We clear suspect packages, leaking containers and live fittings for utilities and the police, and we build our own field equipment. We need a remotely driven tracked robot with two arms, so that our people can stay back.

1. Fifty a year.
2. Each hand holds 5 kg at 800 mm from its shoulder, and opens for objects up to 80 mm across. Both hands can also pick up from the ground 150 mm ahead of the tracks.
3. The operator sees the way ahead and both hands by camera.
4. It passes a 950 mm gate. Ready to drive, with the arms carried in, it is at most 1,200 mm long and 1,450 mm high.
5. It weighs 170 kg, for our vans' ramps.
6. It drives at 0.8 m/s, on slopes of 15 degrees in any direction, and over 60 mm stones lying midway between the tracks.
7. It works outdoors in rain and mud.
8. It runs on 48 V for three hours at a mean draw of 600 W. The pack can be changed in the field.
9. A button on the robot, a remote stop or a lost radio link stops all motion. Nothing may then sag or be dropped, and the cameras stay on.
10. No cable hangs where it can snag.
11. We lift, lash and tow with shackles that have 16 mm pins.
12. This is a premium product: dependable work comes before cost, but we won't pay for show.
13. We are a machining and sheet-metal shop. We can't pay for moulds or dies that fifty machines a year won't repay.

## Design

**What the loads come to**

My mass budget is hull with tracks and battery 98 kg, swing arms 14, sprockets 6, waist legs 8, hip 13, torso 17, two arms 38 and head 0.6. That is about 195 kg, or 205 kg with both hands full.

The shoulder has the hardest arm case, with the arm level: 9.81 x (7 x 0.15 + 2 x 0.38 + 3 x 0.47 + 5 x 0.73 + 5 x 0.90) = 112 N m. The elbow sees about 46 N m, and the wrist about 16.

On a 15 degree slope the tracks pull 205 x 9.81 x sin 15 = 520 N.

**Getting the hands to the ground**

The shoulders are 996 mm above the floor, and an arm reaches 376 + 273 + 99 + 162 = 910 mm to the open fingertips. An upright torso therefore can't reach the ground ahead of the tracks.

A lift column is the obvious answer. To touch down 150 mm ahead of the tracks, it must lower the shoulders by 280 mm. The torso's foot is only 267 mm above the deck, so the torso would sink into the well that holds the column.

I use two pitch axes joined by 210 mm legs. The lower axis goes back 20 degrees while the upper one goes forward 70. The shoulders come down to about 850 mm, and the fingertips meet the floor some 250 mm ahead of the tracks. A single axis at the hip would carry the upper body about 65 mm further forward for the same lean, and the short chassis has no length to spare. With the arms carried in, a lean of 45 degrees would press the grippers into the tracks, so the controller swings the arms out first.

With the torso level and both loaded arms stretched out beyond it, a harder pose than the controller will allow, the upper axis needs about 525 N m. Its drive gives 590 lasting. For 590 N m at the lower axis, the 87 kg above it would have to lie 0.69 m ahead, and the robot would tip first.

**Tipping decides more than torque**

The end road wheels stand only 480 mm apart. The controller works out the mass centre and keeps its plumb line 80 mm inside them. It also limits the tilt on the torso's yaw bearing to 290 N m.

With eight equally soft springs the nose would dip. At the 80 mm limit a front wheel carries up to 0.833 x 1,005 = 837 N, which would push a 28 N/mm spring onto its buffer. The end springs therefore have 5 mm wire and give only from 730 N, so the nose sinks about 3 mm. The middle ones give from 250 N.

**One hollow joint in four sizes**

Geared motors beside the joints would be cheaper, but their cables would have to loop round every axis. I build fifteen hollow modules to one pattern instead: strain wave gear, frameless motor, brake, drive and a central tube.

| Size | Axes | Lasting torque, N m |
|---|---|---|
| 50 | waist pitches | 590 |
| 32 | yaw, shoulder pitch and roll | 150 |
| 25 | upper-arm roll, elbow | 70 |
| 17 | forearm roll, wrist bend | 27 |

The brakes act ahead of the gears. At the waist, 6 N m x 160 = 960 N m holds more than the drive can lift. Gripper roll, head pan and head tilt use bought hollow actuators.

Housings and caps are turned 6061. Most links in the arms are angles milled from solid, and pilots and dowels place the modules' flanges.

**A grip that outlasts the power**

Each finger hangs on two parallel links of 52 mm, so its pad stays square from shut to 100 mm open. One worm between two bronze wheels drives both fingers. It gives 9 N m a side, or 9 / 0.052 = 173 N at the pads. Even at a friction of 0.3, two pads hold 104 N, against 49 N for 5 kg.

A spring brake on a spur drive would also hold, but it would bear the grip alone. The worm's lead of 3.4 degrees locks as long as friction stays above 0.06. That margin is small on a shaking robot, so the gripper's motor must get a spring brake too, which makes the gripper longer. Without any friction the grip would turn the worm with 2 x 9 / 25 = 0.72 N m. Ahead of the 10:1 gearbox that leaves 0.07 N m for the brake to hold.

**Tracks and hull**

Each geared motor gives 65 N m lasting, and the 15 degree slope takes 520 / 2 x 0.0875 = 23 N m. At 600 degrees a second the belt runs 0.92 m/s.

The hull is laser-cut 5052, bent and welded, with 8 mm sides that carry pivots, rollers and drives. Its floor is 90 mm above the ground, and 73 mm with every wheel on its buffer. A screw behind each idler takes up the track.

**Covers for fifty machines**

Injection tools for so many different shells would never pay. The shells are sintered PA12 with 2.5 to 3 mm walls, so screw posts and wells cost no tooling. The skirts are too long for that to be sensible. They are vacuum-formed ASA over one simple tool for each side.

**Power, stopping and cables**

The pack holds 130 cells of 18 Wh = 2,340 Wh. Gearboxes, tray and lid leave no room for a case bigger than 204 x 200 x 165 mm. Cells of 21 x 70 mm fit it in two layers, each with 9 x 8 places at a pitch of 22 mm, or 198 x 176 mm. The pack lies low in the tail under the lid, and is held by a bar with two wing nuts.

Two contactors in series feed everything that moves. Each has its own channel through the stop button and the radio's stop contacts. The 12 V converter hangs ahead of them, so the cameras and radio run on.

A 12 mm trunk runs through the waist joints to the chest, and arm cables of 7, 5 and 4 mm run from drive to drive. Loose cores take the twist inside the tubes, a coil serves the shoulder roll, and slip rings serve the gripper roll and head pan. Each module has a hatch through which its leads are plugged in.

**Order of building and service**

1. Weld the hull, then fit suspension, drives, wheels, tracks and skirts.
2. Fit tray, boards and battery, and close the deck.
3. Build the waist on its own base plate, lower it onto two dowels and screw it down from above.
4. Build the torso on the yaw drive.
5. Build the arms link by link on the bench, then hang them on the shoulders.
6. Fit the head last.

The grippers are tried on their own bench and go on with four screws each. A skirt comes off after four set screws are loosened.

**Check against the brief**

1. Fifty a year: not shown. The only forming tools are the two for the skirts, but the shop hours must still be added up.
2. Hands: reach met at 910 mm, opening met at 100 mm. 5 kg is met on joint torque. Ground pick-up is met on geometry, and its balance is to be tested.
3. Cameras: met, with one in the head and one on each gripper. When the head faces back, the controller stops it at 45 degrees down, or it would meet the neck's base.
4. Size: met, at 858 mm wide, about 1,065 long and 1,303 high.
5. Mass: missed, at about 195 kg against 170. The fifteen reducers alone weigh 32 kg, and smaller ones would cost payload. At least 25 kg must come out. The plates of hull and waist weigh under 30 kg in all, so the track drives and running gear must get lighter too. With less weight so low down the robot tips sooner, so the balance in 2 and 6 must be worked out again.
6. Driving:
   - Speed is met at 0.92 m/s, but the controller allows it only with 200 mm of tipping margin. With both hands full the waist must lean back first; at the least margin the limit is 0.3 m/s.
   - The slope is met on torque. Balance needs the waist folded back and is to be tested.
   - Stones are met at 73 mm or more under the hull. Beside the tracks the swing arms hang 50 mm above the ground.
7. Rain and mud: to be tested. The gripper's worm gear lies open to mud, so a guard has to be designed first.
8. Running time: met. At 80% of its capacity the 50 Ah pack still gives 2,340 x 0.8 / 600 = 3.1 h. One of 40 Ah would be about 3 kg lighter, but would give 1,872 / 600 = 3.1 h only when new and run flat, and fall short as it aged. The pack lifts out from above, but only after the lid's ten screws are out, which is slow in the field. Thread lock holds them too, so quick latches must replace them.
9. Stopping: met in the circuit, and by the brakes of waist and arms: those at shoulder, elbow and wrist hold 250, 120 and 50 N m against 112, 46 and 16. The track brakes' torque must be had from their maker: the slope asks 23 N m a side. Missed at the grippers, where the worm holds alone and may slip when shaken: their motors need spring brakes, and a longer gripper has to be worked out for them. Missed at the head too: its tilt has no brake and may sag, and so may its pan when the torso leans. Both need actuators with brakes. Those are longer, so a wider and higher neck has to be worked out for them. The grip's hold under vibration is to be tested.
10. Cables: met, as none hangs free. Short runs lie open in the well below deck level, behind each wrist drum and under the head.
11. Shackles: met for the pins, with four 18 mm holes in the hull sides. Even one alone would bear the robot, at 195 x 9.81 / (2 x 9 x 8) = 13 MPa. How slings pass chest and shoulders is still to be worked out.
12. Cost: not costed; parts, hours and skirt tools must be priced before release. Show: missed, as the blue light strips and bands and their diffusers serve no need here. They must come out, and the shells must be made without the slots and windows that the diffusers now close.
13. Tooling: no moulds but the two skirt tools. Whether fifty machines a year repay them waits for the prices in 12.

The upper-arm bracket has a foot 18 mm thick. In one of 14 mm I estimate 230 MPa when a loaded arm stops on its brakes, and 6061-T6 yields at about 275. The thicker foot brings it down to 230 x (14 / 18)² = 139 MPa. The same bending runs on into the bracket's 10 mm ear, whose stress I must work out before release. The bracket still needs a test before the first delivery.

The model that follows has neither the lighter build named in 5 nor the braked gripper motors, braked head actuators and new neck named in 9. Nor has it the changes named in 7, 8 and 12. Release waits for all of them.

design.py (build123d, millimetres) builds the pieces and their assembly, and ends with product, the parts list, where each made piece names the folder of its shop programs. Part 1 of 6:

FILE: design.py
"""Tracked dual-arm special operations robot. It faces -y; its left side is +x."""

import math
from collections import defaultdict
from functools import cache
from typing import NamedTuple

from build123d import *


# ---------------------------------------------------------------- axes
TRACK_X = 322
LEG_LENGTH, LEG_LEAN = 210, 14  # the lower pitch axis lies under the deck
HIP_Y, HIP_Z = -140, 498
KNEE_Y, KNEE_Z = HIP_Y - LEG_LENGTH * math.sin(math.radians(LEG_LEAN)), HIP_Z - LEG_LENGTH * math.cos(math.radians(LEG_LEAN))
YAW_Y, YAW_Z = -105, 596
ARM_X, ARM_Y, SHOULDER_Z = 290, -65, 991
ELBOW_Y, ELBOW_Z = -68, 615
WRIST_Y, WRIST_Z = -341, 600
NECK_Y, NECK_Z, TILT_Z, HEAD_DOWN = -60, 1133, 1178, 9

# ---------------------------------------------------------------- fits and fasteners
WALL = 3  # printed covers
LEAD = 0.5  # lead-in chamfers
SLIP = 0.04  # comes off a pilot or a running shaft
TIGHT = 0.03  # interference of a press fit
SEAT = 0.01  # a bearing seat lies this much under its outer ring
JOURNAL = 0.005  # and a journal this much over its inner ring (k5)
PIN_GRIP = 0.02  # comes off the reamed hole of a bought pin
SQUEEZE = 0.2  # rubber lies this much over its bore
BOND = 0.1  # room for adhesive
PRINT_PLAY = 0.3  # round what is set into a printed piece
DOWEL_LENGTH, DOWEL_OUT, DOWEL_PLAY = 12, 4, 0.1  # the dowels that clock a flange: how far they stand out, and their play in the other piece
PITCH = {2.5: 0.45, 3: 0.5, 4: 0.7, 5: 0.8, 6: 1, 8: 1.25, 10: 1.5, 12: 1.75}
CLEAR = {2.5: 2.9, 3: 3.4, 4: 4.5, 5: 5.5, 6: 6.6, 8: 9, 10: 11}
HEAD = {2.5: 4.5, 3: 5.5, 4: 7, 5: 8.5, 6: 10, 8: 13, 10: 16, 12: 18}  # ISO 4762
COUNTERBORE = {3: 6.5, 4: 8, 5: 10, 6: 11, 8: 15, 10: 18}
THREAD_DEPTH = {3: 9, 4: 12, 5: 14, 6: 17, 8: 22, 10: 26}
PLASTIC_SCREW, PLASTIC_PILOT, PLASTIC_CLEAR = 3.5, 2.8, 4.1
BEARINGS = {  # bore, outside, width, over the inner ring
    "6802": (15, 24, 5, 17.9), "6803": (17, 26, 5, 19.9), "6804": (20, 32, 7, 23.8), "6805": (25, 37, 7, 28.8),
    "6907": (35, 55, 10, 41.4), "6008": (40, 68, 15, 49), "6203": (17, 40, 12, 24.4), "6205": (25, 52, 15, 33.6),
}

# ---------------------------------------------------------------- cables of the joint bus, PTFE cores in a PUR jacket
TRUNK = 12  # 2 x 6 mm2, a 12 V pair, a CAN pair and two Ethernet pairs
ARM_CABLE = 7  # 2 x 1.5 mm2, and all that the wrist cable holds
WRIST_CABLE = 5  # 2 x 0.5 mm2, and all that the hand cable holds
HAND_CABLE = 4  # 2 x 0.25 mm2, a 12 V core, a CAN pair and a micro coaxial video core
YAW_CABLE = 5  # 2 x 0.5 mm2 and a CAN pair
VIDEO_CABLE, LIGHT_LEAD = 2, 1.5
CORES = {TRUNK: (3.8, 3.8), ARM_CABLE: (2.1, 2.5), WRIST_CABLE: (1.4, 2), HAND_CABLE: (1.1, 1.5)}  # each of the two thickest cores, and each half of the others
BEND = 3.1  # the least radius, in diameters
CLIP_T, CLIP_WIDTH, CLIP_REACH = 1.5, 10, 6

X, Y, Z = Vector(1, 0, 0), Vector(0, 1, 0), Vector(0, 0, 1)
SIDES = (1, -1)
CUT, KEEP = Mode.SUBTRACT, Mode.INTERSECT


# ---------------------------------------------------------------- features that many pieces use
def side(x):
    """The plane across the robot at x; its sketches are in y, z."""
    return Plane.YZ.offset(x)


def front(y):
    """The upright plane at y; its sketches are in x, z."""
    return Plane.XZ.offset(-y)


def level(z):
    return Plane.XY.offset(z)


def outline(plane, points):
    """A closed sketch through (u, v) corners; (u, v, r) is a rounded one."""
    with BuildSketch() as sketch:
        Polygon(*[p[:2] for p in points], align=None)
        for u, v, r in (p for p in points if len(p) > 2 and p[2]):
            fillet(sketch.vertices().sort_by_distance((u, v, 0))[0], r)
    return plane * sketch.sketch


def mirrored(points):
    """The whole of an outline that is symmetric about u = 0, from its half."""
    return [*points, *[(-p[0], *p[1:]) for p in reversed(points) if p[0]]]


def oblong(u0, u1, v0, v1, r=0):
    return [(u0, v0, r), (u1, v0, r), (u1, v1, r), (u0, v1, r)]


def polar(r, degrees, u=0, v=0):
    return u + r * math.cos(math.radians(degrees)), v + r * math.sin(math.radians(degrees))


def tangent(a, b):
    """Where the outer tangent leaves circle a and meets circle b, going anticlockwise; circles are (u, v, r)."""
    du, dv = b[0] - a[0], b[1] - a[1]
    turn = math.degrees(math.atan2(dv, du) - math.acos((a[2] - b[2]) / math.hypot(du, dv)))
    return polar(a[2], turn, *a[:2]), polar(b[2], turn, *b[:2]), turn


def wrapped(plane, circles):
    """The sketch that a band round these circles encloses, anticlockwise; a radius of 0 is a corner."""
    runs = [tangent(a, b) for a, b in zip(circles, circles[1:] + circles[:1])]
    with BuildSketch() as sketch:
        with BuildLine():
            for (u, v, r), before, after in zip(circles, runs[-1:] + runs, runs):
                if r:
                    ThreePointArc(before[1], polar(r, before[2] + (after[2] - before[2]) % 360 / 2, u, v), after[0])
                Line(after[0], after[1])
        make_face()
    return plane * sketch.sketch


def inset(points, t):
    """An open line of corners moved t to its left."""
    ways = [(Vector(*b[:2]) - Vector(*a[:2])).normalized() for a, b in zip(points, points[1:])]
    lefts = [Vector(-w.Y, w.X) for w in ways]
    moves = [(a + b) / (1 + a.dot(b)) for a, b in zip(lefts[:1] + lefts, lefts + lefts[-1:])]
    return [(p[0] + t * m.X, p[1] + t * m.Y) for p, m in zip(points, moves)]


def shrunk(points, t):
    """A closed anticlockwise outline moved t inward."""
    return inset([points[-1], *points, points[0]], t)[1:-1]


def bent(points, t, r):
    """The section of a sheet whose outer face runs through these corners, turning left."""
    rounded = lambda line, radius: [line[0], *[(*p, radius) for p in line[1:-1]], line[-1]]
    return rounded(points, r + t) + rounded(inset(points, t), r)[::-1]


def spun(points, axis=Axis.Z, mode=Mode.ADD):
    """Revolves (radius, place along the axis) corners."""
    way = axis.direction
    across = X if abs(way.X) < 0.5 else Y
    revolve(outline(Plane(axis.position, across, across.cross(way)), points), axis, mode=mode)


def block(x0, x1, y0, y1, z0, z1, mode=Mode.ADD):
    with Locations(((x0 + x1) / 2, (y0 + y1) / 2, (z0 + z1) / 2)):
        Box(abs(x1 - x0), abs(y1 - y0), abs(z1 - z0), mode=mode)


def bosses(spots, way, d, length, mode=Mode.ADD):
    with Locations(*[Plane(Vector(p), z_dir=way).location for p in spots]):
        Cylinder(d / 2, length, align=(Align.CENTER, Align.CENTER, Align.MIN), mode=mode)


def holes(spots, way, d, depth):
    bosses(spots, way, d, depth, CUT)


def tapped(spots, way, size, depth=None):
    holes(spots, way, size, depth or THREAD_DEPTH[size])


def screw_holes(spots, way, size, depth, sunk=0):
    holes(spots, way, CLEAR[size], depth)
    if sunk:
        holes(spots, way, COUNTERBORE[size], sunk)


def dowel_seats(spots, way, d, depth=DOWEL_LENGTH - DOWEL_OUT + 1):
    holes(spots, way, d - PIN_GRIP, depth)


def dowel_holes(spots, way, d, depth=DOWEL_OUT + 1):
    holes(spots, way, d + DOWEL_PLAY, depth)


def pilot_bore(spot, way, d, depth):
    """A through bore with a lead-in at its far mouth, where the spigot enters."""
    spun([(0, 0), (d / 2, 0), (d / 2, depth - 0.3), (d / 2 + 0.3, depth), (0, depth)], Axis(Vector(spot), way), CUT)


def bearing_seat(name, axis, depth, lip, through):
    """A seat with a lead-in, and a shoulder that touches the outer ring only."""
    r, shoulder = (BEARINGS[name][1] - SEAT) / 2, BEARINGS[name][1] / 2 - lip
    spun([(0, 0), (r + 0.3, 0), (r, 0.3), (r, depth), (shoulder, depth), (shoulder, through), (0, through)], axis, CUT)


def bolt_circle(plane, d, count):
    return [plane.from_local_coords(polar(d / 2, (k + 0.5) * 360 / count)) for k in range(count)]


def faceted(points, wall=0, open_to=None):
    """The convex body over these corners; with wall, that body less a skin on all faces but those toward open_to."""
    with BuildPart() as body:
        ConvexPolyhedron(points)
    if not wall:
        return body.part
    box = body.part.bounding_box()
    with BuildPart() as room:
        with Locations(box.center()):
            Box(*[s + 40 for s in box.size])
        for face in body.faces():
            normal = face.normal_at()
            skin = -1 if open_to and normal.dot(open_to) > 0.999 else wall
            split(bisect_by=Plane(face.center() - normal * skin, z_dir=normal), keep=Keep.BOTTOM)
    return room.part


def both_sides(points):
    return [(s * x, y, z) for x, y, z in points for s in SIDES]


def mirror_of(shape, plane=Plane.YZ):
    with BuildPart() as part:
        add(shape.mirror(plane))
    return part.part


def clip_eye(d):
    """Where a cable of this size lies, from its clip's screw."""
    return Vector(d / 2 + CLIP_REACH, 0, d / 2 + CLIP_T)


def make_sleeve(d, bore, length):
    with BuildPart() as part:
        spun(oblong(bore / 2, d / 2, 0, length))
    return part.part


# ================================================================ skirts and lamp pods
SKIRT_TOOL_X, SKIRT_RIM_X, SKIRT_FLOOR_X, SKIRT_EDGE_X, SKIRT_FACE_X, SKIRT_SHEET, SKIRT_ROUND = 392, 407, 412, 414, 429, 2.6, 4.6
SKIRT_FOOT, SKIRT_TOP = 96, 319
SKIRT_PANELS = [  # corners of the rim, each with the width of the bevel that follows it
    [(-475, 249, 14), (-322, SKIRT_FOOT, 7), (31, SKIRT_FOOT, 38), (-169, SKIRT_TOP, 32), (-447, SKIRT_TOP, 46)],
    [(135, SKIRT_FOOT, 7), (402, SKIRT_FOOT, 7), (449, 143, 7), (453, 168, 16), (282, SKIRT_TOP, 32), (-105, SKIRT_TOP, 6)],
    [(-129, SKIRT_FOOT, 7), (113, SKIRT_FOOT, 6), (75, 140, 34), (-129, 192, 10)],  # the ramp that closes the slash
]
SKIRT_SLASH = [(-9, SKIRT_FOOT + 1), (181, SKIRT_FOOT + 1), (-59, SKIRT_TOP - 1), (-209, SKIRT_TOP - 1)]
SKIRT_POSTS, STUD_D, STUD_BASE, STUD_LENGTH = [(-300, 205), (-205, 262), (60, 250), (232, 205)], 32, 1.5, 12  # on bonded studs


def bevelled(corners):
    """The outline inside the bevels."""
    ways = [(Vector(*b[:2]) - Vector(*a[:2])).normalized() for a, b in zip(corners, corners[1:] + corners[:1])]
    moves = [(ways[k] * corners[k - 1][2] - ways[k - 1] * corners[k][2]) / ways[k - 1].cross(ways[k]).Z for k in range(len(corners))]
    return [(p[0] + move.X, p[1] + move.Y) for p, move in zip(corners, moves)]


@cache
def skirt_body(under):
    """The skirt's outer shape; with under = the sheet, its forming tool."""
    at = lambda x, corners: [(x, *p[:2]) for p in corners]
    rim = lambda corners, x: at(SKIRT_TOOL_X - 8, shrunk(corners, -2)) + at(x, corners)
    facets = [rim(panel, SKIRT_EDGE_X) + at(SKIRT_FACE_X, bevelled(panel)) for panel in SKIRT_PANELS] + [rim(SKIRT_SLASH, SKIRT_FLOOR_X)]
    with BuildPart() as part:
        for corners in facets:
            add(faceted(corners, SKIRT_ROUND).solid().offset_3d(None, SKIRT_ROUND - under, kind=Kind.ARC))
    return part.part


@cache
def make_left_skirt():
    with BuildPart() as part:
        add(skirt_body(0))
        add(skirt_body(SKIRT_SHEET), mode=CUT)
        split(bisect_by=side(SKIRT_RIM_X), keep=Keep.TOP)
    return part.part


def make_right_skirt():
    return mirror_of(make_left_skirt())


HULL_X, HULL_SIDE, HULL_FLOOR, DECK_Z = 218, 8, 85, 336
HULL_IN = HULL_X - HULL_SIDE
HULL_NOSE = [(-409, DECK_Z), (-442, 243), (-315, HULL_FLOOR)]
HULL_TAIL = [(372, HULL_FLOOR), (420, 133), (420, 243), (232, DECK_Z)]
POD_X, POD_OUTER, POD_DEPTH = 135, HULL_IN - 0.5, 21
SKID = 2  # beside each pod the side plate stands so far ahead of its lower face, and behind the tread
POD_FACE = inset(HULL_NOSE, -POD_DEPTH)
LAMPS = [  # pod face, x, distance from the knee, diameter
    (0, 174, 50, 40), (0, 186, 14, 18),
    (1, 186, 16, 18), (1, 186, 44, 13), (1, 186, 70, 13), (1, 186, 96, 13), (1, 186, 124, 18), (1, 177, 160, 30),
]
LAMP_DEPTH, LAMP_FLANGE, BEZEL_WIDTH, BEZEL_SHEET = 9, 1.25, 4, 3
BEZELS = [[(205, 2), (205, 84), (144, 84), (144, 26), (169, 8), (169, 2)], [(205, 2), (205, 184), (148, 184), (148, 168), (169, 130), (169, 2)]]
POD_BEVEL = 4
POD_SCREWS = [(0, 204, 60), (0, 146, 60), (1, 204, 150), (1, 146, 110)]
POD_CABLE = (1, 160, 40)


def nose_plane(face, corners=POD_FACE):
    """The upper (0) or lower (1) slope of the nose: u is x, v runs away from the knee."""
    away = (Vector(0, *corners[2 * face]) - Vector(0, *corners[1])).normalized()
    return Plane(Vector(0, *corners[1]), X, X.cross(away))


def nose_out(face):
    return nose_plane(face).z_dir * (-1 if face else 1)


def on_nose(face, x, v, under=0):
    return nose_plane(face).from_local_coords((x, v)) - nose_out(face) * under


def nose_foot(depth):
    """Where a face so far ahead of the lower slope meets the hull's floor."""
    return HULL_NOSE[2][0] + depth / nose_out(1).Y, HULL_FLOOR


def bezel_band(plane, face, play=0):
    """A light line round the lamps, open at the knee."""
    return outline(plane, inset(BEZELS[face], play) + inset(BEZELS[face], BEZEL_WIDTH - play)[::-1])


@cache
def make_left_lamp_pod():
    top = POD_FACE[0][0] + 3, DECK_Z + 3
    foot = nose_foot(POD_DEPTH)
    with BuildPart() as part:
        extrude(outline(side(POD_X), [(*top, 4), POD_FACE[1], foot, *HULL_NOSE[::-1], (HULL_NOSE[0][0], top[1])]), POD_OUTER - POD_X, X)
        edge = [(-300, top[1]), top, POD_FACE[1], foot]
        rims = [(x, *p) for x in (POD_X, HULL_X) for p in [(-300, top[1] - 2), *inset(edge, POD_BEVEL)[1:3], (edge[3][0] + 5, HULL_FLOOR), (-300, HULL_FLOOR)]]
        add(faceted(rims + [(x, *p) for x in (POD_X + POD_BEVEL, HULL_X) for p in inset(edge, -0.01)]), mode=KEEP)
        room = [on_nose(face, 0, v, under) for under, order in ((LAMP_DEPTH, 1), (POD_DEPTH + 2, -1)) for face, v in ((0, 78), (0, 0), (1, 178))[::order]]
        room[1], room[4] = Vector(0, *inset(POD_FACE, LAMP_DEPTH)[1]), Vector(0, *inset(POD_FACE, POD_DEPTH + 2)[1])
        extrude(outline(side(152), [(p.Y, p.Z) for p in room]), 47, X, mode=CUT)  # room for the leads
        for face, x, v, d in LAMPS[:2]:  # collars on the upper slope, which leans back
            bosses([on_nose(face, x, v)], -nose_out(face), d + 1, LAMP_DEPTH - 1)
        for face in (0, 1):
            extrude(bezel_band(nose_plane(face), face, -PRINT_PLAY), BEZEL_SHEET, -nose_out(face), mode=CUT)
        for face, x, v, d in LAMPS:
            holes([on_nose(face, x, v)], -nose_out(face), d - 2 * (LAMP_FLANGE - PRINT_PLAY), LAMP_DEPTH + 1)
        for face, x, v in POD_SCREWS:
            holes([on_nose(face, x, v, POD_DEPTH)], nose_out(face), PLASTIC_PILOT, 14)
    return part.part


def make_right_lamp_pod():
    return mirror_of(make_left_lamp_pod())


def make_bezel(face):
    with BuildPart() as part:
        extrude(bezel_band(Plane.XY, face), BEZEL_SHEET, Z)
    return part.part


def make_upper_bezel():
    return make_bezel(0)


def make_lower_bezel():
    return make_bezel(1)


GRILLE_X, GRILLE_FROM, GRILLE_TO, GRILLE_BACK, GRILLE_RIB = 134, 8, 186, 4, 5
GRILLE_RIBS, GRILLE_PITCH, GRILLE_SLOT = 15, 17, 10
GRILLE_SCREWS = [(x, v) for x in (-119, 0, 119) for v in (GRILLE_FROM + 7, GRILLE_TO - 7)]


def make_front_panel():
    """Ribbed panel; z = 0 lies on the nose."""
    with BuildPart() as part:
        block(-GRILLE_X, GRILLE_X, GRILLE_FROM, GRILLE_TO, 0, GRILLE_BACK + GRILLE_RIB)
        with BuildSketch(level(GRILLE_BACK)):
            with Locations((0, (GRILLE_FROM + GRILLE_TO) / 2)), GridLocations(GRILLE_PITCH, 0, GRILLE_RIBS, 1):
                RectangleRounded(GRILLE_SLOT, GRILLE_TO - GRILLE_FROM - 26, 4.5)
        extrude(amount=GRILLE_RIB, mode=CUT)
        tapped([(x, v, 0) for x, v in GRILLE_SCREWS], Z, 4, GRILLE_BACK + GRILLE_RIB)
    return part.part


# ================================================================ deck fittings
LID_SHEET = 3
LID_TOP = DECK_Z + LID_SHEET
WELL_FRONT, WELL_REAR = -345, -20
BOX_X, BOX_FRONT, BOX_REAR, BOX_TOP = 185, 42, 254, 383
BOX_SCREWS = [(s * 168, y, LID_TOP) for s in SIDES for y in (110, 196)]
ANTENNA_AT, ANTENNA_D, ANTENNA_TOP = (156, 214), 13, 542


def make_radio_box():
    section = lambda x, top, r: mirrored([(x, LID_TOP), (x, top, r)])
    with BuildPart() as part:
        extrude(outline(front(BOX_FRONT + 8), section(BOX_X - 4, BOX_TOP - 2, 12)), BOX_REAR - BOX_FRONT - 16, Y)
        for y, width in ((BOX_FRONT, 12), (BOX_FRONT + 18, 6), (BOX_FRONT + 29, 6), (BOX_REAR - 30, 30)):  # hoops
            extrude(outline(front(y), section(BOX_X, BOX_TOP + 1, 15)), width, Y)
        extrude(outline(front(BOX_FRONT), section(BOX_X - 14, BOX_TOP - 11, 6)), 5, Y, mode=CUT)
        extrude(outline(front(BOX_FRONT + 8 + WALL), section(BOX_X - 4 - WALL, BOX_TOP - 2 - WALL, 9)), BOX_REAR - BOX_FRONT - 16 - WALL, Y, mode=CUT)
        block(4 - BOX_X, BOX_X - 4, HULL_TAIL[3][0] - 2, BOX_REAR - 5, LID_TOP, LID_TOP + WALL)  # a floor where it overhangs the slope
        bosses(BOX_SCREWS, Z, 11, BOX_TOP - 4 - LID_TOP)
        holes(BOX_SCREWS, Z, PLASTIC_PILOT, 14)
        holes([(*ANTENNA_AT, BOX_TOP)], -Z, 8.4, 8)
    return part.part


RIM_SCREWS = [(x, WELL_FRONT - 12, LID_TOP) for x in (-120, 0, 120)]


def make_well_rim():
    with BuildPart() as part:
        add(faceted(both_sides([(150, WELL_FRONT, LID_TOP), (128, WELL_FRONT - 34, LID_TOP), (132, WELL_FRONT, LID_TOP + 15), (116, WELL_FRONT - 20, LID_TOP + 15)])))
        for s in SIDES:  # a bar on three posts
            block(s * 6, s * (RIM_SCREWS[-1][0] - 6), WELL_FRONT - 40, WELL_FRONT, LID_TOP, LID_TOP + 8, CUT)
        holes(RIM_SCREWS, Z, PLASTIC_PILOT, 12)
    return part.part


# ================================================================ waist covers
LEG_X, LEG_PLATE, LEG_R = 140, 18, 62  # the plates lie under the covers
LEG_COVER_X, LEG_COVER_R, LEG_COVER_BEVEL = 204, 68, 13
LEG_COVER_SCREWS = (60, 150)  # along the leg, from behind


@cache
def make_left_leg_cover():
    """The lower axis is x; the leg runs up z."""
    def section(x, less):
        r = LEG_COVER_R - less
        return wrapped(side(x), [(0, 0, r), (0, LEG_LENGTH, r)])

    edge, face = LEG_COVER_X - LEG_COVER_BEVEL, LEG_COVER_X
    with BuildPart() as part:
        extrude(section(LEG_X, 0), edge - LEG_X, X)
        loft([section(edge, 0), section(face, 8)], ruled=True)
        extrude(section(LEG_X, WALL), edge - 1 - LEG_X, X, mode=CUT)
        loft([section(edge - 1, WALL), section(face - WALL - 1, 6 + WALL)], ruled=True, mode=CUT)
        extrude(outline(side(face), [(-32, -20, 8), (42, -20, 8), (36, 150, 10), (-12, 166, 6), (-32, 150, 8)]), 1.5, -X, mode=CUT)
        pads = [(LEG_X + LEG_PLATE / 2, LEG_R, z) for z in LEG_COVER_SCREWS]
        bosses(pads, Y, 12, LEG_COVER_R - LEG_R - 1)
        screw_holes(pads, Y, 4, 8)
    return part.part


def make_right_leg_cover():
    return mirror_of(make_left_leg_cover())


HIP_X, HIP_R, HIP_TOP, HIP_SEAM = 136, 84, 102, 35
HIP_SECTION = [(-HIP_R, -46, 6), (-46, -HIP_R, 30), (46, -HIP_R, 30), (HIP_R, -46, 30), (HIP_R, 40, 10), (100, 80, 6), (100, HIP_TOP, 4), (-50, HIP_TOP, 8), (-HIP_R, 36, 10)]
HIP_SCREWS = [(s * 105, 88) for s in SIDES]


@cache
def hip_shell():
    """The upper pitch axis is x."""
    radii = [p[2] for p in HIP_SECTION]
    room = [(*p, max(r - WALL, 1)) for p, r in zip(shrunk(HIP_SECTION, WALL), radii)]
    with BuildPart() as part:
        extrude(outline(side(-HIP_X), HIP_SECTION), 2 * HIP_X, X)
        extrude(outline(side(-HIP_X), room), 2 * HIP_X, X, mode=CUT)
        extrude(outline(side(-HIP_X), HIP_SECTION), WALL, X)
        extrude(wrapped(side(-HIP_X), [(0, 0, 27), (HIP_SEAM, -27, 0), (HIP_SEAM, 27, 0)]), WALL, X, mode=CUT)
        holes([(0, YAW_Y - HIP_Y, HIP_TOP + 1)], -Z, 116, 8)
    return part.part


def make_hip_front():
    with BuildPart() as part:
        add(hip_shell())
        for x, z in HIP_SCREWS:
            block(x - 6, x + 6, HIP_SEAM - 20, HIP_SEAM, z - 6, HIP_TOP - 1)
        split(bisect_by=front(HIP_SEAM), keep=Keep.TOP)
        holes([(x, HIP_SEAM, z) for x, z in HIP_SCREWS], -Y, PLASTIC_PILOT, 14)
    return part.part


HIP_BACK_SCREWS = [(-25, 88), (25, 88)]
HIP_PLATE_REAR = 90


def make_hip_back():
    with BuildPart() as part:
        add(hip_shell())
        split(bisect_by=front(HIP_SEAM), keep=Keep.BOTTOM)
        for x, z in HIP_SCREWS:
            block(x - 6, x + 6, HIP_SEAM, 98, z - 6, HIP_TOP - 1)
        holes([(x, HIP_SEAM, z) for x, z in HIP_SCREWS], Y, PLASTIC_CLEAR, 4)
        holes([(x, HIP_SEAM + 4, z) for x, z in HIP_SCREWS], Y, 7.5, 70)
        bosses([(x, HIP_PLATE_REAR, z) for x, z in HIP_BACK_SCREWS], Y, 11, 8)
        screw_holes([(x, HIP_PLATE_REAR, z) for x, z in HIP_BACK_SCREWS], Y, 4, 12)
    return part.part


# ================================================================ torso shells
CHEST_X, CHEST_FOOT, CHEST_TOP = 152, 865, 1123
CHEST_BROW, CHEST_KEEL, CHEST_CHIN = (129, -127, CHEST_TOP), (93, -167, 941), (136, -158, CHEST_FOOT)
CHEST = both_sides([
    CHEST_BROW, CHEST_KEEL, CHEST_CHIN, (136, 57, CHEST_TOP), (136, 30, CHEST_FOOT),
    (CHEST_X, -106, 1108), (CHEST_X, -123, 881), (CHEST_X, 44, 1108), (CHEST_X, 52, 1040), (CHEST_X, 22, 881),
    (112, 76, 1040),  # the back
])
CHEST_SCOOP = both_sides([(97, -127, CHEST_TOP), (43, -151, 1016), (76, -115, CHEST_TOP), (29, -137, 1030), (104, -140, CHEST_TOP + 12), (82, -113, CHEST_TOP + 12), (48, -165, 1004)])
CHEST_MOUTH = both_sides([(84, -164, 898), (90, -162, 874), (68, -154, 896), (68, -154, 878)])
SHOULDER_COLLAR, SHOULDER_HOLE, NECK_HOLE = 134, 116, 38
FOAM, FOAM_SQUEEZE = 3, 1  # seals at the seam, the shoulders and the neck
SEAM = [(CHEST_X, SHOULDER_Z + SHOULDER_HOLE / 2), (CHEST_X, 1108), (131, CHEST_TOP), (NECK_HOLE / 2, CHEST_TOP)]  # from the shoulder to the neck
SEAM_BEAD, SEAM_GROOVE, SEAM_TONGUE, GROOVE_DEPTH = (2, 10.5), (4.5, 8.5), (5, 8), 3.5  # from and to how far under the skin
CHEST_STRIPS = [[(-61, 1063), (-33, 1063), (-27, 1104), (-55, 1104)], [(-95, 885), (-70, 885), (-68, 920), (-90, 924)]]
VENT_COUNT, VENT_HEIGHT = 17, 6
TRAY_Y, TRAY_SHEET = -5, 3
CHEST_POSTS, BELLY_POSTS = [(s * 60, z) for s in SIDES for z in (895, 1060)], [(s * 60, z) for s in SIDES for z in (745, 840)]


def vent_plane():
    brow, keel, chin = map(Vector, (CHEST_BROW, CHEST_KEEL, CHEST_CHIN))
    return Plane(chin, z_dir=(keel - brow).cross(chin - brow).normalized())


def vent_ends(z, margin):
    """The two ends of the three-cornered vent facet at height z."""
    on = lambda a, b: Vector(a) + (Vector(b) - Vector(a)) * ((z - a[2]) / (b[2] - a[2]))
    inner, outer = on(CHEST_KEEL, CHEST_BROW if z > CHEST_KEEL[2] else CHEST_CHIN), on(CHEST_CHIN, CHEST_BROW)
    way = (outer - inner).normalized()
    return inner + way * margin, outer - way * margin


def light_window(plane, s, corners):
    """A recess for a diffuser in a flank, with a ledge to bond it on."""
    inward = -plane.z_dir * s
    extrude(outline(plane.offset(-s), shrunk(corners, -1)), WALL + 0.5, inward)
    extrude(outline(plane.offset(s), corners), WALL + 1, inward, mode=CUT)
    extrude(outline(plane, shrunk(corners, 1.3)), 2 * WALL, inward, mode=CUT)


def seam_band(y, under, s=1, past=0):
    """A band along the seam on side s, which runs past its ends by so much."""
    line = [(SEAM[0][0], SEAM[0][1] - past), *SEAM[1:-1], (SEAM[-1][0] - past, SEAM[-1][1])]
    return outline(front(y), [(s * x, z) for x, z in inset(line, under[0]) + inset(line, under[1])[::-1]])


def make_seam_seal():
    """It lies in the groove of the back, and the tongue of the front presses on it."""
    with BuildPart() as part:
        extrude(seam_band(-FOAM / 2, SEAM_GROOVE), FOAM, Y)
    return part.part


@cache
def chest_shell():
    with BuildPart() as room:
        add(faceted(CHEST, WALL))
        for dent in (CHEST_SCOOP, CHEST_MOUTH):
            add(faceted(dent, -WALL), mode=CUT)
    with BuildPart() as part:
        add(faceted(CHEST))
        for dent in (CHEST_SCOOP, CHEST_MOUTH):
            add(faceted(dent), mode=CUT)
        add(room.part, mode=CUT)
        extrude(outline(level(CHEST_FOOT - 1), oblong(-112, 112, -138, 12, 15)), WALL + 2, Z, mode=CUT)
        for s in SIDES:
            extrude(seam_band(ARM_Y - WALL, SEAM_BEAD, s, 2), 2 * WALL + GROOVE_DEPTH - 1, Y)
        holes([(0, NECK_Y, CHEST_TOP + 1)], -Z, NECK_HOLE, SEAM_BEAD[1] + 2)
        for s in SIDES:
            bosses([(s * (CHEST_X - 1), ARM_Y, SHOULDER_Z)], X * s, SHOULDER_COLLAR, 12)
            spun([(0, CHEST_X + 11), (SHOULDER_COLLAR / 2, CHEST_X + 11), (SHOULDER_HOLE / 2 + 2, CHEST_X + 22), (0, CHEST_X + 22)], Axis((0, ARM_Y, SHOULDER_Z), X * s))
            holes([(s * 140, ARM_Y, SHOULDER_Z)], X * s, SHOULDER_HOLE, 40)
            for strip in CHEST_STRIPS:
                light_window(side(s * CHEST_X), s, strip)
    return part.part


def front_posts(spots, body, dents=()):
    """Posts from the front wall back to the torso's rear plate."""
    with BuildPart() as posts:
        bosses([(x, TRAY_Y, z) for x, z in spots], -Y, 12, 200)
        add(body, mode=KEEP)
        for dent in dents:
            add(faceted(dent, -1), mode=CUT)
    add(posts.part)
    holes([(x, TRAY_Y, z) for x, z in spots], -Y, PLASTIC_PILOT, 14)


def back_wells(spots, body):
    """Screw wells from the back wall in to the torso's rear plate."""
    with BuildPart() as wells:
        bosses([(x, TRAY_Y + TRAY_SHEET, z) for x, z in spots], Y, 13, 100)
        add(body, mode=KEEP)
    add(wells.part)
    holes([(x, TRAY_Y + TRAY_SHEET, z) for x, z in spots], Y, PLASTIC_CLEAR, 3)
    holes([(x, TRAY_Y + TRAY_SHEET + 3, z) for x, z in spots], Y, 8, 100)


VENT_FROM, VENT_STEP = 888, 11


def make_chest_front():
    with BuildPart() as part:
        add(chest_shell())
        split(bisect_by=front(ARM_Y), keep=Keep.TOP)
        for s in SIDES:
            extrude(seam_band(ARM_Y, SEAM_TONGUE, s), GROOVE_DEPTH - FOAM + FOAM_SQUEEZE, Y)
        front_posts(CHEST_POSTS, faceted(CHEST, 1), (CHEST_SCOOP, CHEST_MOUTH))
        normal = vent_plane().z_dir
        for z in range(VENT_FROM, VENT_FROM + VENT_COUNT * VENT_STEP, VENT_STEP):
            slot = [p + normal * out for h in (z, z + VENT_HEIGHT) for p in vent_ends(h, 4) for out in (1, -WALL)]
            for s in SIDES:
                add(faceted([(s * p.X, p.Y, p.Z) for p in slot]), mode=CUT)
    return part.part


NECK_BASE_SCREWS = [(s * 30, -20, CHEST_TOP) for s in SIDES]


def make_chest_back():
    with BuildPart() as part:
        add(chest_shell())
        split(bisect_by=front(ARM_Y), keep=Keep.BOTTOM)
        for s in SIDES:
            extrude(seam_band(ARM_Y, SEAM_GROOVE, s, 2), GROOVE_DEPTH, Y, mode=CUT)
        back_wells(CHEST_POSTS, faceted(CHEST, 1))
        bosses(NECK_BASE_SCREWS, -Z, 9, 12)
        holes(NECK_BASE_SCREWS, -Z, PLASTIC_PILOT, 12)
    return part.part


def make_diffuser(corners, play=PRINT_PLAY):
    """A flat opal light window."""
    with BuildPart() as part:
        extrude(outline(Plane.XY, shrunk(corners, play) if play else corners), WALL, Z)
    return part.part


def make_vent_diffuser():
    """It lies behind the slats; its corners keep clear of the walls beside it."""
    spots = [vent_plane().to_local_coords(Vector(p)) for p in (CHEST_BROW, CHEST_KEEL, CHEST_CHIN)]
    return make_diffuser([(*p, 2) for p in shrunk([(p.X, p.Y) for p in spots], 2.5)], 0)


def make_upper_chest_diffuser():
    return make_diffuser(CHEST_STRIPS[0])


def make_lower_chest_diffuser():
    return make_diffuser(CHEST_STRIPS[1])


BELLY_FOOT, BELLY_TOP, BELLY_SEAM = 606, CHEST_FOOT - 0.5, -22
BELLY_LOW = dict(panel=54, border=70, nose=-198, cheek=88, x=101, flank=-120, rear=0)
BELLY_HIGH = dict(panel=86, border=103, nose=-151, cheek=122, x=128, flank=-100, rear=24)
BELLY_GROOVES, BELLY_GROOVE, BELLY_ARCH, BELLY_RISE = [(63 + 52 * k, 10 + 3 * k) for k in range(4)], 8, 10, 3  # the crown of each, up the panel, and its dart
BELLY_STRIP = [(-80, 22), (-53, 22), (-40, 168), (-67, 256), (-93, 256), (-69, 168)]  # y, and up the flank


def belly_section(z, less, panel, border, nose, cheek, x, flank, rear):
    half = [(x, rear, 18), (x, flank, 0), (cheek, nose + 22, 40), (border, nose - 3, 0), (panel + 4, nose - 3, 0), (panel, nose, 0)]
    whole = mirrored(half[::-1])
    return outline(level(z), [(*p, max(q[2] - less, 0)) for p, q in zip(shrunk(whole, less), whole)])


def belly_body(less=0):
    with BuildPart() as body:
        loft([belly_section(BELLY_FOOT, less, **BELLY_LOW), belly_section(BELLY_TOP, less, **BELLY_HIGH)], ruled=True)
    return body.part


def belly_flank(s):
    """The flat side of the abdomen: u is y, v runs up it."""
    up = Vector(s * (BELLY_HIGH["x"] - BELLY_LOW["x"]), 0, BELLY_TOP - BELLY_FOOT).normalized()
    return Plane((s * BELLY_LOW["x"], 0, BELLY_FOOT), Y, Y.cross(up))


@cache
def belly_shell():
    with BuildPart() as part:
        add(belly_body())
        add(belly_body(WALL), mode=CUT)
    return part.part


def make_abdomen_front():
    up = Vector(0, BELLY_HIGH["nose"] - BELLY_LOW["nose"], BELLY_TOP - BELLY_FOOT)
    panel = Plane((0, BELLY_LOW["nose"], BELLY_FOOT), X, X.cross(up))
    half = lambda v: BELLY_LOW["panel"] + (BELLY_HIGH["panel"] - BELLY_LOW["panel"]) * v / up.length - 1
    with BuildPart() as part:
        add(belly_shell())
        split(bisect_by=front(BELLY_SEAM), keep=Keep.TOP)
        with BuildSketch(panel.offset(-1)):
            add(outline(Plane.XY, mirrored([(half(v), v) for v in (2, up.length - 3)])))
            for v, dart in BELLY_GROOVES:  # arched grooves, each with a dart in its middle
                rim = half(v) + 2
                add(outline(Plane.XY, mirrored([(0, v - BELLY_GROOVE - dart), (dart, v - BELLY_GROOVE), (rim, v - BELLY_ARCH - BELLY_GROOVE), (rim, v - BELLY_ARCH), (rim / 3, v)])), mode=CUT)
        extrude(amount=BELLY_RISE + 1)
        for s in SIDES:
            light_window(belly_flank(s), s, BELLY_STRIP)
        front_posts(BELLY_POSTS, belly_body(1))
    return part.part


def make_abdomen_back():
    with BuildPart() as part:
        add(belly_shell())
        split(bisect_by=front(BELLY_SEAM), keep=Keep.BOTTOM)
        back_wells(BELLY_POSTS, belly_body(1))
    return part.part


def make_abdomen_diffuser():
    return make_diffuser(BELLY_STRIP)


# ================================================================ arm shells
COVER_Y, COVER_R, COVER_BEVEL, COVER_RIM, COVER_TOP, COVER_FOOT = 84, 63, 11, 63, 66, -62
COVER_INNER, COVER_TOE, COVER_BRIDGE, CHEVRON_BEVEL = -109, -66, -18, 35
BRACKET_X, BRACKET_T, BRACKET_R = -83, 12, 46  # the shoulder bracket's face on A1
COVER_SCREWS = [(BRACKET_X + BRACKET_T / 2, s * 25) for s in SIDES]


def make_shoulder_cover():
    """About the shoulder's centre; +x is outward."""
    def section(y, less):
        corners = [(COVER_INNER - 20, COVER_FOOT - 20), (COVER_R - less, COVER_FOOT - 20), (COVER_R - less, COVER_TOP - less, COVER_R - less - 1), (COVER_INNER - 20, COVER_TOP - less)]
        return outline(front(y), corners)

    def hood(less):
        edge = COVER_Y - COVER_BEVEL - less / 2
        with BuildPart() as body:
            loft([section(-COVER_Y + less, less + 8), section(-edge, less), section(edge, less), section(COVER_Y - less, less + 8)], ruled=True)
        return body.part

    with BuildPart() as part:
        add(hood(0))
        add(hood(2.5), mode=CUT)
        extrude(outline(front(-COVER_Y), [(COVER_TOE, COVER_FOOT), (80, COVER_FOOT), (80, 80), (COVER_INNER - 9, 80)]), 2 * COVER_Y, Y, mode=KEEP)
        block(COVER_BRIDGE, 80, -COVER_RIM, COVER_RIM, -80, 80, CUT)
        for s in SIDES:
            for z in (29, -3):  # chevrons
                extrude(outline(front(s * COVER_Y), [(-56, z - 20), (-17, z - 3), (24, z - 22), (24, z - 11), (-17, z + 6), (-56, z - 11)]), 3, Y * s, taper=CHEVRON_BEVEL)
        bosses([(x, y, BRACKET_R) for x, y in COVER_SCREWS], Z, 12, COVER_TOP - BRACKET_R - 1)
        screw_holes([(x, y, COVER_TOP) for x, y in COVER_SCREWS], -Z, 4, COVER_TOP - BRACKET_R, sunk=COVER_TOP - BRACKET_R - 4)
    return part.part


CAP_R, CAP_Y, CAP_WALL = 60.5, 60.5, 2.5
CAP_SCREWS = [(y, -53) for y in (-25, 25)]


def make_shoulder_cap():
    def section(y, r, foot, end):
        with BuildSketch() as sketch:
            with BuildLine():
                RadiusArc(polar(r, end), (r, 0), r)
                Polyline((r, 0), (r, foot), (0, foot), (0, 0), polar(r, end))
            make_face()
        return front(y) * sketch.sketch

    with BuildPart() as part:
        extrude(section(-CAP_Y, CAP_R, COVER_FOOT, 88), 2 * CAP_Y, Y)
        with BuildPart(mode=Mode.PRIVATE) as panel:
            extrude(section(-CAP_Y, CAP_R + 2, COVER_FOOT, 88), 2 * CAP_Y, Y)
            extrude(outline(side(20), [(-32, -17, 10), (32, -17, 10), (40, 70), (-40, 70)]), 60, X, mode=KEEP)
        add(panel.part)
        extrude(section(-CAP_Y, CAP_R - CAP_WALL, COVER_FOOT, 88), 2 * CAP_Y, Y, mode=CUT)
        holes([(CAP_R, y, z) for y, z in CAP_SCREWS], -X, PLASTIC_CLEAR, CAP_WALL)
    return part.part


SLEEVE_TOP, SLEEVE_FOOT, SLEEVE_HIGH, SLEEVE_LOW, SLEEVE_BEVEL = -62.5, -236, 58, 50, 15
RING_HEIGHT = 13
ARM_PLATE_TOP, ARM_PLATE_T, ARM_PLATE_HALF = -63, 18, 42  # the upper-arm bracket's foot
SLEEVE_SCREWS = [(sx * 36, sy * 36) for sx in SIDES for sy in SIDES]
SHIELDS = (2.5, 31, -224), (4.5, 19, -114)  # front and rear: rise, half width, foot
SLEEVE_HATCH = 36, 24, -195  # at the rear, over the hatch of the upper-arm roll
DIAMONDS = [(0, 4), (23, 56), (2, 116), (18, 160), (18, 166), (-18, 166), (-18, 160), (-2, 116), (-23, 56)]  # y, and up the flank


def arm_section(z, half):
    cut = half - SLEEVE_BEVEL * half / SLEEVE_LOW
    return outline(level(z), mirrored([(cut, -half, 12), (half, -cut, 12), (half, cut, 12), (cut, half, 12)]))


def sleeve_body(more):
    with BuildPart() as body:
        loft([arm_section(SLEEVE_FOOT, SLEEVE_LOW + more), arm_section(SLEEVE_TOP, SLEEVE_HIGH + more)], ruled=True)
    return body.part


def sleeve_flank(s):
    up = Vector(s * (SLEEVE_HIGH - SLEEVE_LOW), 0, SLEEVE_TOP - SLEEVE_FOOT).normalized()
    return Plane((s * SLEEVE_LOW, 0, SLEEVE_FOOT), Y, Y.cross(up))


def sleeve_hatch(more=0):
    width, height, z = SLEEVE_HATCH
    return outline(front(0), oblong(-width / 2 - more, width / 2 + more, z - height / 2 - more, z + height / 2 + more, 8 + more))


def make_sleeve_plug():
    with BuildPart() as part:
        for more, (inner, outer) in ((SQUEEZE / 2, (SHIELDS[0][0] - 4, SHIELDS[0][0])), (2, (SHIELDS[0][0], SHIELDS[0][0] + 1))):
            with BuildPart(mode=Mode.PRIVATE) as layer:
                extrude(sleeve_hatch(more), 70, Y)
                add(sleeve_body(outer), mode=KEEP)
                add(sleeve_body(inner), mode=CUT)
            add(layer.part)
    return part.part


def make_upper_arm_shell():
    """About the shoulder's centre."""
    seat = ARM_PLATE_TOP - ARM_PLATE_T
    with BuildPart() as part:
        add(sleeve_body(0))
        for more, half, foot in SHIELDS:
            with BuildPart(mode=Mode.PRIVATE) as shield:
                extrude(outline(front(-70), mirrored([(half - 4, foot, half - 9), (half + 3, SLEEVE_TOP)])), 140, Y)
                add(sleeve_body(more), mode=KEEP)
            add(shield.part)
        add(sleeve_body(-WALL), mode=CUT)
        block(-ARM_PLATE_HALF - 6, ARM_PLATE_HALF + 6, 40, 70, seat - 0.5, 0, CUT)
        with BuildPart(mode=Mode.PRIVATE) as lugs:
            for x, y in SLEEVE_SCREWS:
                block(x - math.copysign(4.5, x), x * 2, y - math.copysign(4.5, y), y * 2, seat - 16, seat)
            add(sleeve_body(-1), mode=KEEP)
        add(lugs.part)
        holes([(x, y, seat) for x, y in SLEEVE_SCREWS], -Z, PLASTIC_PILOT, 16)
        for s in SIDES:
            block(s * 49, s * (CAP_R - CAP_WALL - 1), -32, 32, SLEEVE_TOP - 4, -46)
            block(s * 49, s * (CAP_R - CAP_WALL), -32, 32, SLEEVE_TOP + 1, -46)
            holes([(s * 60, y, z) for y, z in CAP_SCREWS], -X * s, PLASTIC_PILOT, 12)
            light_window(sleeve_flank(s), s, DIAMONDS)
        extrude(sleeve_hatch(), 70, Y, mode=CUT)
    return part.part


def make_arm_diffuser():
    return make_diffuser(DIAMONDS)


def make_upper_arm_ring():
    with BuildPart() as part:
        extrude(arm_section(SLEEVE_FOOT, SLEEVE_LOW), RING_HEIGHT, -Z)
        extrude(arm_section(SLEEVE_FOOT, SLEEVE_LOW - 5), RING_HEIGHT, -Z, mode=CUT)
    return part.part


ELBOW_X, ELBOW_R, ELBOW_TOP, ELBOW_UNDER, ELBOW_FRONT, ELBOW_REAR, ELBOW_WALL = 77, 38, 91, 55, -47, 57, 2.5
ROLL_Y = ARM_Y - ELBOW_Y
ELBOW_FACE_X, ELBOW_BAR_Z, ELBOW_BAR_T, ELBOW_BAR_HALF, ELBOW_EAR_T = 49.5, 88, 12, 32, 10  # the clevis under the cover
ELBOW_COVER_SCREWS = (18, 40)


def make_elbow_cover(s, rim):
    """One half, about the elbow's centre: the cross bar, one ear and half of the cuff."""
    def body(less):
        top, rear, edge = ELBOW_TOP - less, ELBOW_REAR - less, ELBOW_X - less
        bar = [(ELBOW_FRONT + less, 70 + less / 2), (-28, ELBOW_UNDER + less), (rear, ELBOW_UNDER + less), (rear, top), (ELBOW_FRONT + less, top)]
        start = rim - 1 if less else rim
        with BuildPart() as solid:
            extrude(outline(side(0), bar), edge - 8, X * s)
            extrude(wrapped(side(s * start), [(0, 0, ELBOW_R - less), (rear, 56, 0), (rear, top, 0), (-ELBOW_R + less, top, 0)]), edge - start, X * s)
            extrude(outline(front(-60), [(s * (edge - 10), top), (s * edge, top - 8), (s * edge, top)]), 130, Y, mode=CUT)
        return solid.part

    cuff = SHOULDER_Z + SLEEVE_FOOT - RING_HEIGHT - 1.5 - ELBOW_Z
    with BuildPart() as part:
        add(body(0))
        extrude(arm_section(ELBOW_TOP - 1, SLEEVE_LOW - 0.5).moved(Pos(0, ROLL_Y)), cuff - ELBOW_TOP + 1, Z)
        add(body(ELBOW_WALL), mode=CUT)
        holes([(0, ROLL_Y, ELBOW_TOP - 4)], Z, 90, 50)
        block(-rim, rim, ROLL_Y - ELBOW_BAR_HALF - 1, ROLL_Y + ELBOW_BAR_HALF + 1, ELBOW_UNDER - 1, ELBOW_UNDER + 8, CUT)
        block(-ELBOW_X, ELBOW_X, ELBOW_FRONT, ELBOW_FRONT + 0.8, 73, 74.5, CUT)  # a crease along the bar
        split(bisect_by=side(0), keep=Keep.TOP if s > 0 else Keep.BOTTOM)
        pads = [(s * x, ROLL_Y + ELBOW_BAR_HALF, ELBOW_BAR_Z - ELBOW_BAR_T / 2) for x in ELBOW_COVER_SCREWS]
        bosses(pads, Y, 11, ELBOW_REAR - 1 - ROLL_Y - ELBOW_BAR_HALF)
        screw_holes([(x, ELBOW_REAR, z) for x, _, z in pads], -Y, 4, ELBOW_REAR - ROLL_Y - ELBOW_BAR_HALF, sunk=ELBOW_REAR - ROLL_Y - ELBOW_BAR_HALF - 4)
    return part.part


def make_left_elbow_cover():
    return make_elbow_cover(1, ELBOW_FACE_X + 0.5)


def make_right_elbow_cover():
    return make_elbow_cover(-1, 66)


FOREARM_DROP = WRIST_Z - ELBOW_Z
FOREARM_ROWS = [  # y from the elbow, half width, bottom, top, corner radius
    (-181, 48, -48, 48, 46), (-140, 52, -51, 54, 44), (-95, 57, -55, 60, 42), (-55, 58, -57, 62, 40), (-20, 54, -55, 58, 38), (10, 48, -46, 50, 36), (32, 42, -28, 44, 33),
]
FOREARM_PLATE_Y, FOREARM_PLATE_T, FOREARM_PLATE_HALF, FOREARM_EAR_X = -62, 8, 32, -64.5  # the forearm bracket
FOREARM_SCREWS = [(x, FOREARM_PLATE_Y + FOREARM_PLATE_T / 2) for x in (-13, 13)]  # from below
FOREARM_RING = 10
FOREARM_WINDOW = oblong(4, 40, -94, -66, 8)  # underneath, at the hatch of the forearm roll; it drains the shell too
FLANK_RISE, FLANK = 1, [(-181, -30), (-40, -30), (-40, 37), (-181, 27)]  # a raised panel on each side, with a seam along it


def forearm_body(less):
    with BuildPart() as body:
        loft([outline(front(y), oblong(less - half, half - less, FOREARM_DROP + low + less, FOREARM_DROP + high - less, r - less)) for y, half, low, high, r in FOREARM_ROWS])
    return body.part

def make_forearm_shell():
    """About the elbow's centre."""
    seat = FOREARM_DROP - FOREARM_PLATE_HALF
    with BuildPart() as part:
        with BuildPart(mode=Mode.PRIVATE) as flanks:
            extrude(outline(side(-70), [(y, z + FOREARM_DROP) for y, z in FLANK]), 140, X)
            block(-70, 70, -190, 0, FOREARM_DROP - 0.6, FOREARM_DROP + 0.6, CUT)
            add(forearm_body(-FLANK_RISE), mode=KEEP)
        add(forearm_body(0))
        add(flanks.part)
        add(forearm_body(WALL), mode=CUT)
        extrude(outline(side(-70), [(-69, 60), (-47, 10, 30), (-47, seat - 1, 44), (60, seat - 1), (60, 60)]), 140, X, mode=CUT)
        block(-70, -30, FOREARM_PLATE_Y - 1, 60, seat - 1, 30, CUT)
        block(-34, 34, FOREARM_PLATE_Y - 1, 60, seat - 1, 0, CUT)
        with BuildPart(mode=Mode.PRIVATE) as pads:
            bosses([(x, y, seat) for x, y in FOREARM_SCREWS], -Z, 12, 30)
            add(forearm_body(1), mode=KEEP)
        add(pads.part)
        screw_holes([(x, y, seat - 34) for x, y in FOREARM_SCREWS], Z, 4, 34, sunk=30)
        extrude(outline(level(seat), FOREARM_WINDOW), 34, -Z, mode=CUT)
    return part.part


def make_forearm_ring():
    y, half, low, high, r = FOREARM_ROWS[0]
    with BuildPart() as part:
        extrude(outline(front(y), oblong(-half, half, FOREARM_DROP + low, FOREARM_DROP + high, r)), FOREARM_RING, -Y)
        holes([(0, y, FOREARM_DROP)], -Y, 2 * half - 12, FOREARM_RING)
    return part.part


DRUM_R, DRUM_HALF, DRUM_FLAT, YOKE_HALF, YOKE_T, YOKE_BACK = 50, 62, 18, 70, 7, 71
NECK_END, NECK_END_R, NECK_ROOT_R = -77, 35.5, 45
DRUM_RELIEF = 50  # the rear half's rim passes under the cable, over the wrist's whole range
WRIST_PLATE_Y, WRIST_PLATE_T, WRIST_PLATE_HALF = -44, 8, 31  # the wrist bracket's face for A7


def make_wrist_drum():
    """About the wrist's centre; it slides on from the front."""
    screws = [(s * 47, WRIST_PLATE_Y + WRIST_PLATE_T / 2, 0) for s in SIDES]
    with BuildPart() as part:
        Cylinder(DRUM_R, 2 * DRUM_HALF)
        spun([(0, 20), (NECK_ROOT_R, 20), (NECK_END_R, -NECK_END), (0, -NECK_END)], Axis((0, 0, 0), -Y))
        block(-42, 42, NECK_END, -20, -12, 12)
        block(-DRUM_R, DRUM_R, 0, DRUM_FLAT, -DRUM_HALF, DRUM_HALF)
        Cylinder(DRUM_R - WALL, 2 * DRUM_HALF, mode=CUT)
        for s in SIDES:
            block(s * WRIST_PLATE_HALF, s * 40, WRIST_PLATE_Y - 2, WRIST_PLATE_Y + WRIST_PLATE_T + 2, -7, 7)
        holes([(0, WRIST_PLATE_Y - 0.5, 0)], -Y, 64, 40)
        extrude(outline(front(WRIST_PLATE_Y - 0.5), mirrored([(17, -50), (WRIST_PLATE_HALF, -14), (WRIST_PLATE_HALF, 14), (20, 26), (8, 32)])), 40, Y, mode=CUT)
        block(-34, 34, 0, DRUM_R, -DRUM_HALF, DRUM_HALF, CUT)
        with BuildPart(mode=Mode.PRIVATE) as relief:
            spun([(0, DRUM_RELIEF), (DRUM_R, DRUM_RELIEF), (DRUM_R + 4, DRUM_RELIEF - 4), (DRUM_R + 4, DRUM_HALF), (0, DRUM_HALF)])
            split(bisect_by=front(-8), keep=Keep.BOTTOM)
        add(relief.part, mode=CUT)
        for spot in screws:
            screw_holes([spot], X * -math.copysign(1, spot[0]), 4, 47 - WRIST_PLATE_HALF, sunk=10)
    return part.part


# ================================================================ head
HEAD_X, HEAD_FRONT, HEAD_REAR, HEAD_FOOT, HEAD_TOP = 42, -64, 53, 33, 113
HOOD_PEAK, HOOD_DROP = 18, 11
NECK_R, NECK_X, NECK_GROOVE, HEAD_EAR_T, HEAD_EAR_R = 24, 21, 3, 5, 16
LENS_Z, LENS_D = 72, 26
HEAD_SCREWS = [(s * 34, z) for s in SIDES for z in (HEAD_FOOT + 8, HEAD_TOP - 8)]
CAMERA_SIZE, CAMERA_FEET = (44, 70), [(s * 14, -25) for s in SIDES]
SERVO_D, SERVO_LENGTH, SERVO_OUT, SERVO_REAR = 34, 37, 16, 26  # pan and tilt actuators, with their bolt circles
SERVO_PLUG = (7, 4, 15, 22)  # on an actuator's side: width, height, from and to which depth; its lead leaves to the rear
NECK_SEAL_D, NECK_SLOT = 46, (9, 23)  # the slot's width and depth under the tilt axis


def head_section(plane, less=0):
    return outline(plane, mirrored([(HEAD_X - less, HEAD_FOOT + less, 7 - less), (HEAD_X - less, HEAD_TOP - less, 5 - less)]))


def make_head_box():
    """About the tilt axis."""
    with BuildPart() as part:
        extrude(head_section(front(HEAD_FRONT - HOOD_PEAK)), HEAD_REAR - HEAD_FRONT + HOOD_PEAK, Y)
        extrude(head_section(front(HEAD_FRONT), WALL), HOOD_PEAK, -Y, mode=CUT)
        extrude(outline(side(-HEAD_X), [(HEAD_FRONT - HOOD_PEAK, HEAD_FOOT), (HEAD_FRONT, HEAD_FOOT), (HEAD_FRONT, HEAD_TOP - HOOD_DROP - 7), (HEAD_FRONT - HOOD_PEAK, HEAD_TOP - HOOD_DROP)]), 2 * HEAD_X, X, mode=CUT)
        extrude(head_section(front(HEAD_FRONT + WALL), WALL), HEAD_REAR - HEAD_FRONT, Y, mode=CUT)
        bosses([(x, HEAD_REAR, z) for x, z in HEAD_SCREWS], -Y, 12, 16)
        holes([(x, HEAD_REAR, z) for x, z in HEAD_SCREWS], -Y, PLASTIC_PILOT, 14)
        spun([(0, 0), (LENS_D / 2 + 4, 0), (LENS_D / 2 + 2, 2.5), (0, 2.5)], Axis((0, HEAD_FRONT, LENS_Z), -Y))
        holes([(0, HEAD_FRONT - 3, LENS_Z)], Y, LENS_D - 2, WALL + 1)
        holes([(0, HEAD_FRONT, LENS_Z)], Y, LENS_D - 6, WALL)
        for s in SIDES:
            extrude(wrapped(side(s * (NECK_X + 1)), [(0, 0, HEAD_EAR_R), (HEAD_EAR_R + 2, HEAD_FOOT, 0), (-HEAD_EAR_R - 2, HEAD_FOOT, 0)]), HEAD_EAR_T, X * s)
        screw_holes(bolt_circle(side(NECK_X + 1), SERVO_OUT, 4), X, 3, HEAD_EAR_T)
        holes([(-NECK_X - 1, 0, 0)], -X, 6.5, HEAD_EAR_T)
        block(-CAMERA_SIZE[0] / 2, CAMERA_SIZE[0] / 2, -35, -15, HEAD_FOOT + WALL, LENS_Z - CAMERA_SIZE[0] / 2)
        screw_holes([(x, y, HEAD_FOOT) for x, y in CAMERA_FEET], Z, 3, LENS_Z - CAMERA_SIZE[0] / 2 - HEAD_FOOT, sunk=4)
        extrude(outline(level(HEAD_FOOT), oblong(-4, 4, -12, 14, 3)), WALL, Z, mode=CUT)
    return part.part


def make_head_back():
    with BuildPart() as part:
        extrude(head_section(front(HEAD_REAR)), WALL, Y)
        holes([(x, HEAD_REAR, z) for x, z in HEAD_SCREWS], Y, PLASTIC_CLEAR, WALL)
    return part.part


def make_neck():
    """About the tilt axis; it stands on the pan actuator and holds the tilt actuator."""
    foot, seat = NECK_Z - TILT_Z, NECK_X + 1 - SERVO_LENGTH
    with BuildPart() as part:
        bosses([(0, 0, foot)], Z, 2 * NECK_R, -foot + 20)
        extrude(outline(side(-NECK_R), [(-NECK_R, foot), (NECK_R, foot), (NECK_R, 20, 18), (-NECK_R, 20, 8)]), 2 * NECK_R, X, mode=KEEP)
        for s in SIDES:
            block(s * NECK_X, s * 30, -30, 30, -22, 30, CUT)
        block(-NECK_X, seat, -17, 17, -22, 15)
        holes([(seat, 0, 0)], X, SERVO_D + 1, 50)
        bosses([(0, 0, foot + 12)], X, 20, NECK_R + 3)
        holes([(0, 0, foot + 5)], Z, 25, 80)
        for angle in range(60, 360, 60):
            holes([(0, 0, foot + 11)], Vector(*polar(1, angle)), 3, NECK_R)
        holes([(-NECK_GROOVE / 2, 0, 0)], X, SERVO_D + 1 + 2 * NECK_GROOVE, NECK_GROOVE)  # the camera's lead passes round the actuator
        half, floor = NECK_SLOT[0] / 2, -NECK_SLOT[1]  # the tilt actuator slides in with its lead plugged on
        extrude(outline(front(-half), [(0, 0), (0, floor - 8), (10, floor - 8), (NECK_X, floor), (NECK_R, floor), (NECK_R, 0)]), 2 * half, Y, mode=CUT)
        holes([(0, 0, foot)], Z, 8, 5)
        screw_holes(bolt_circle(level(foot), SERVO_OUT, 4), Z, 3, 5)
        screw_holes(bolt_circle(side(-NECK_X), SERVO_REAR, 4), X, 3, seat + NECK_X, sunk=3.2)
        holes([(-NECK_X, 0, 0)], X, 6 + 2 * BOND, seat + NECK_X)
    return part.part


def make_neck_base():
    with BuildPart() as part:
        extrude(outline(level(CHEST_TOP), oblong(-35, 35, NECK_Y - 28, 10, 5)), NECK_Z - 2 - CHEST_TOP, Z)
        extrude(outline(level(CHEST_TOP), oblong(-25, 25, NECK_Y + NECK_R + 6, 8, 3)), 26, Z)
        holes([(-25, -10, CHEST_TOP + 20)], X, 5, 50)
        holes([(0, NECK_Y, CHEST_TOP)], Z, SERVO_D + 2, 12)
        holes([(0, NECK_Y, CHEST_TOP)], Z, NECK_SEAL_D + 1, FOAM - FOAM_SQUEEZE)
        holes(NECK_BASE_SCREWS, Z, PLASTIC_CLEAR, 4)
        holes([(x, y, z + 4) for x, y, z in NECK_BASE_SCREWS], Z, 7.5, 30)
    return part.part


# ================================================================ tracks and running gear
TRACK_WIDTH, BELT, TREAD, LUG_HEIGHT, LUG_WIDTH, TRACK_LINKS = 150, 8, 13, 15, 26, 41
CORDS = 3.5  # under the belt's inner face
GUIDE_GAP = LUG_WIDTH + 4  # between the discs of every wheel, and between the sprocket's flanges
WHEEL_R, WHEEL_SPACING, WHEEL_WIDTH, TYRE = 45, 160, 136, 3
WHEEL_Y, WHEEL_Z = -248, 61
ROAD_WHEELS = [(WHEEL_Y + k * WHEEL_SPACING, WHEEL_Z) for k in range(4)]
RIDE = Z * (WHEEL_R + BELT + TREAD - WHEEL_Z)  # all heights are taken from a datum so far above the floor
TRACK_TOP = 313
IDLER_R, IDLER_WIDTH, SPROCKET_R, SPROCKET_TEETH = 68, 110, 84, 11
IDLER, SPROCKET = (-388, TRACK_TOP - IDLER_R), (335, 170)
ROLLERS = [(-80, TRACK_TOP - WHEEL_R), (205, TRACK_TOP - WHEEL_R)]
TRACK_WAY = [(*ROAD_WHEELS[0], WHEEL_R), (*ROAD_WHEELS[3], WHEEL_R), (*SPROCKET, SPROCKET_R), (*ROLLERS[1], WHEEL_R), (*IDLER, IDLER_R)]


def track_loop(x, more):
    return wrapped(side(x), [(y, z, r + more) for y, z, r in TRACK_WAY])
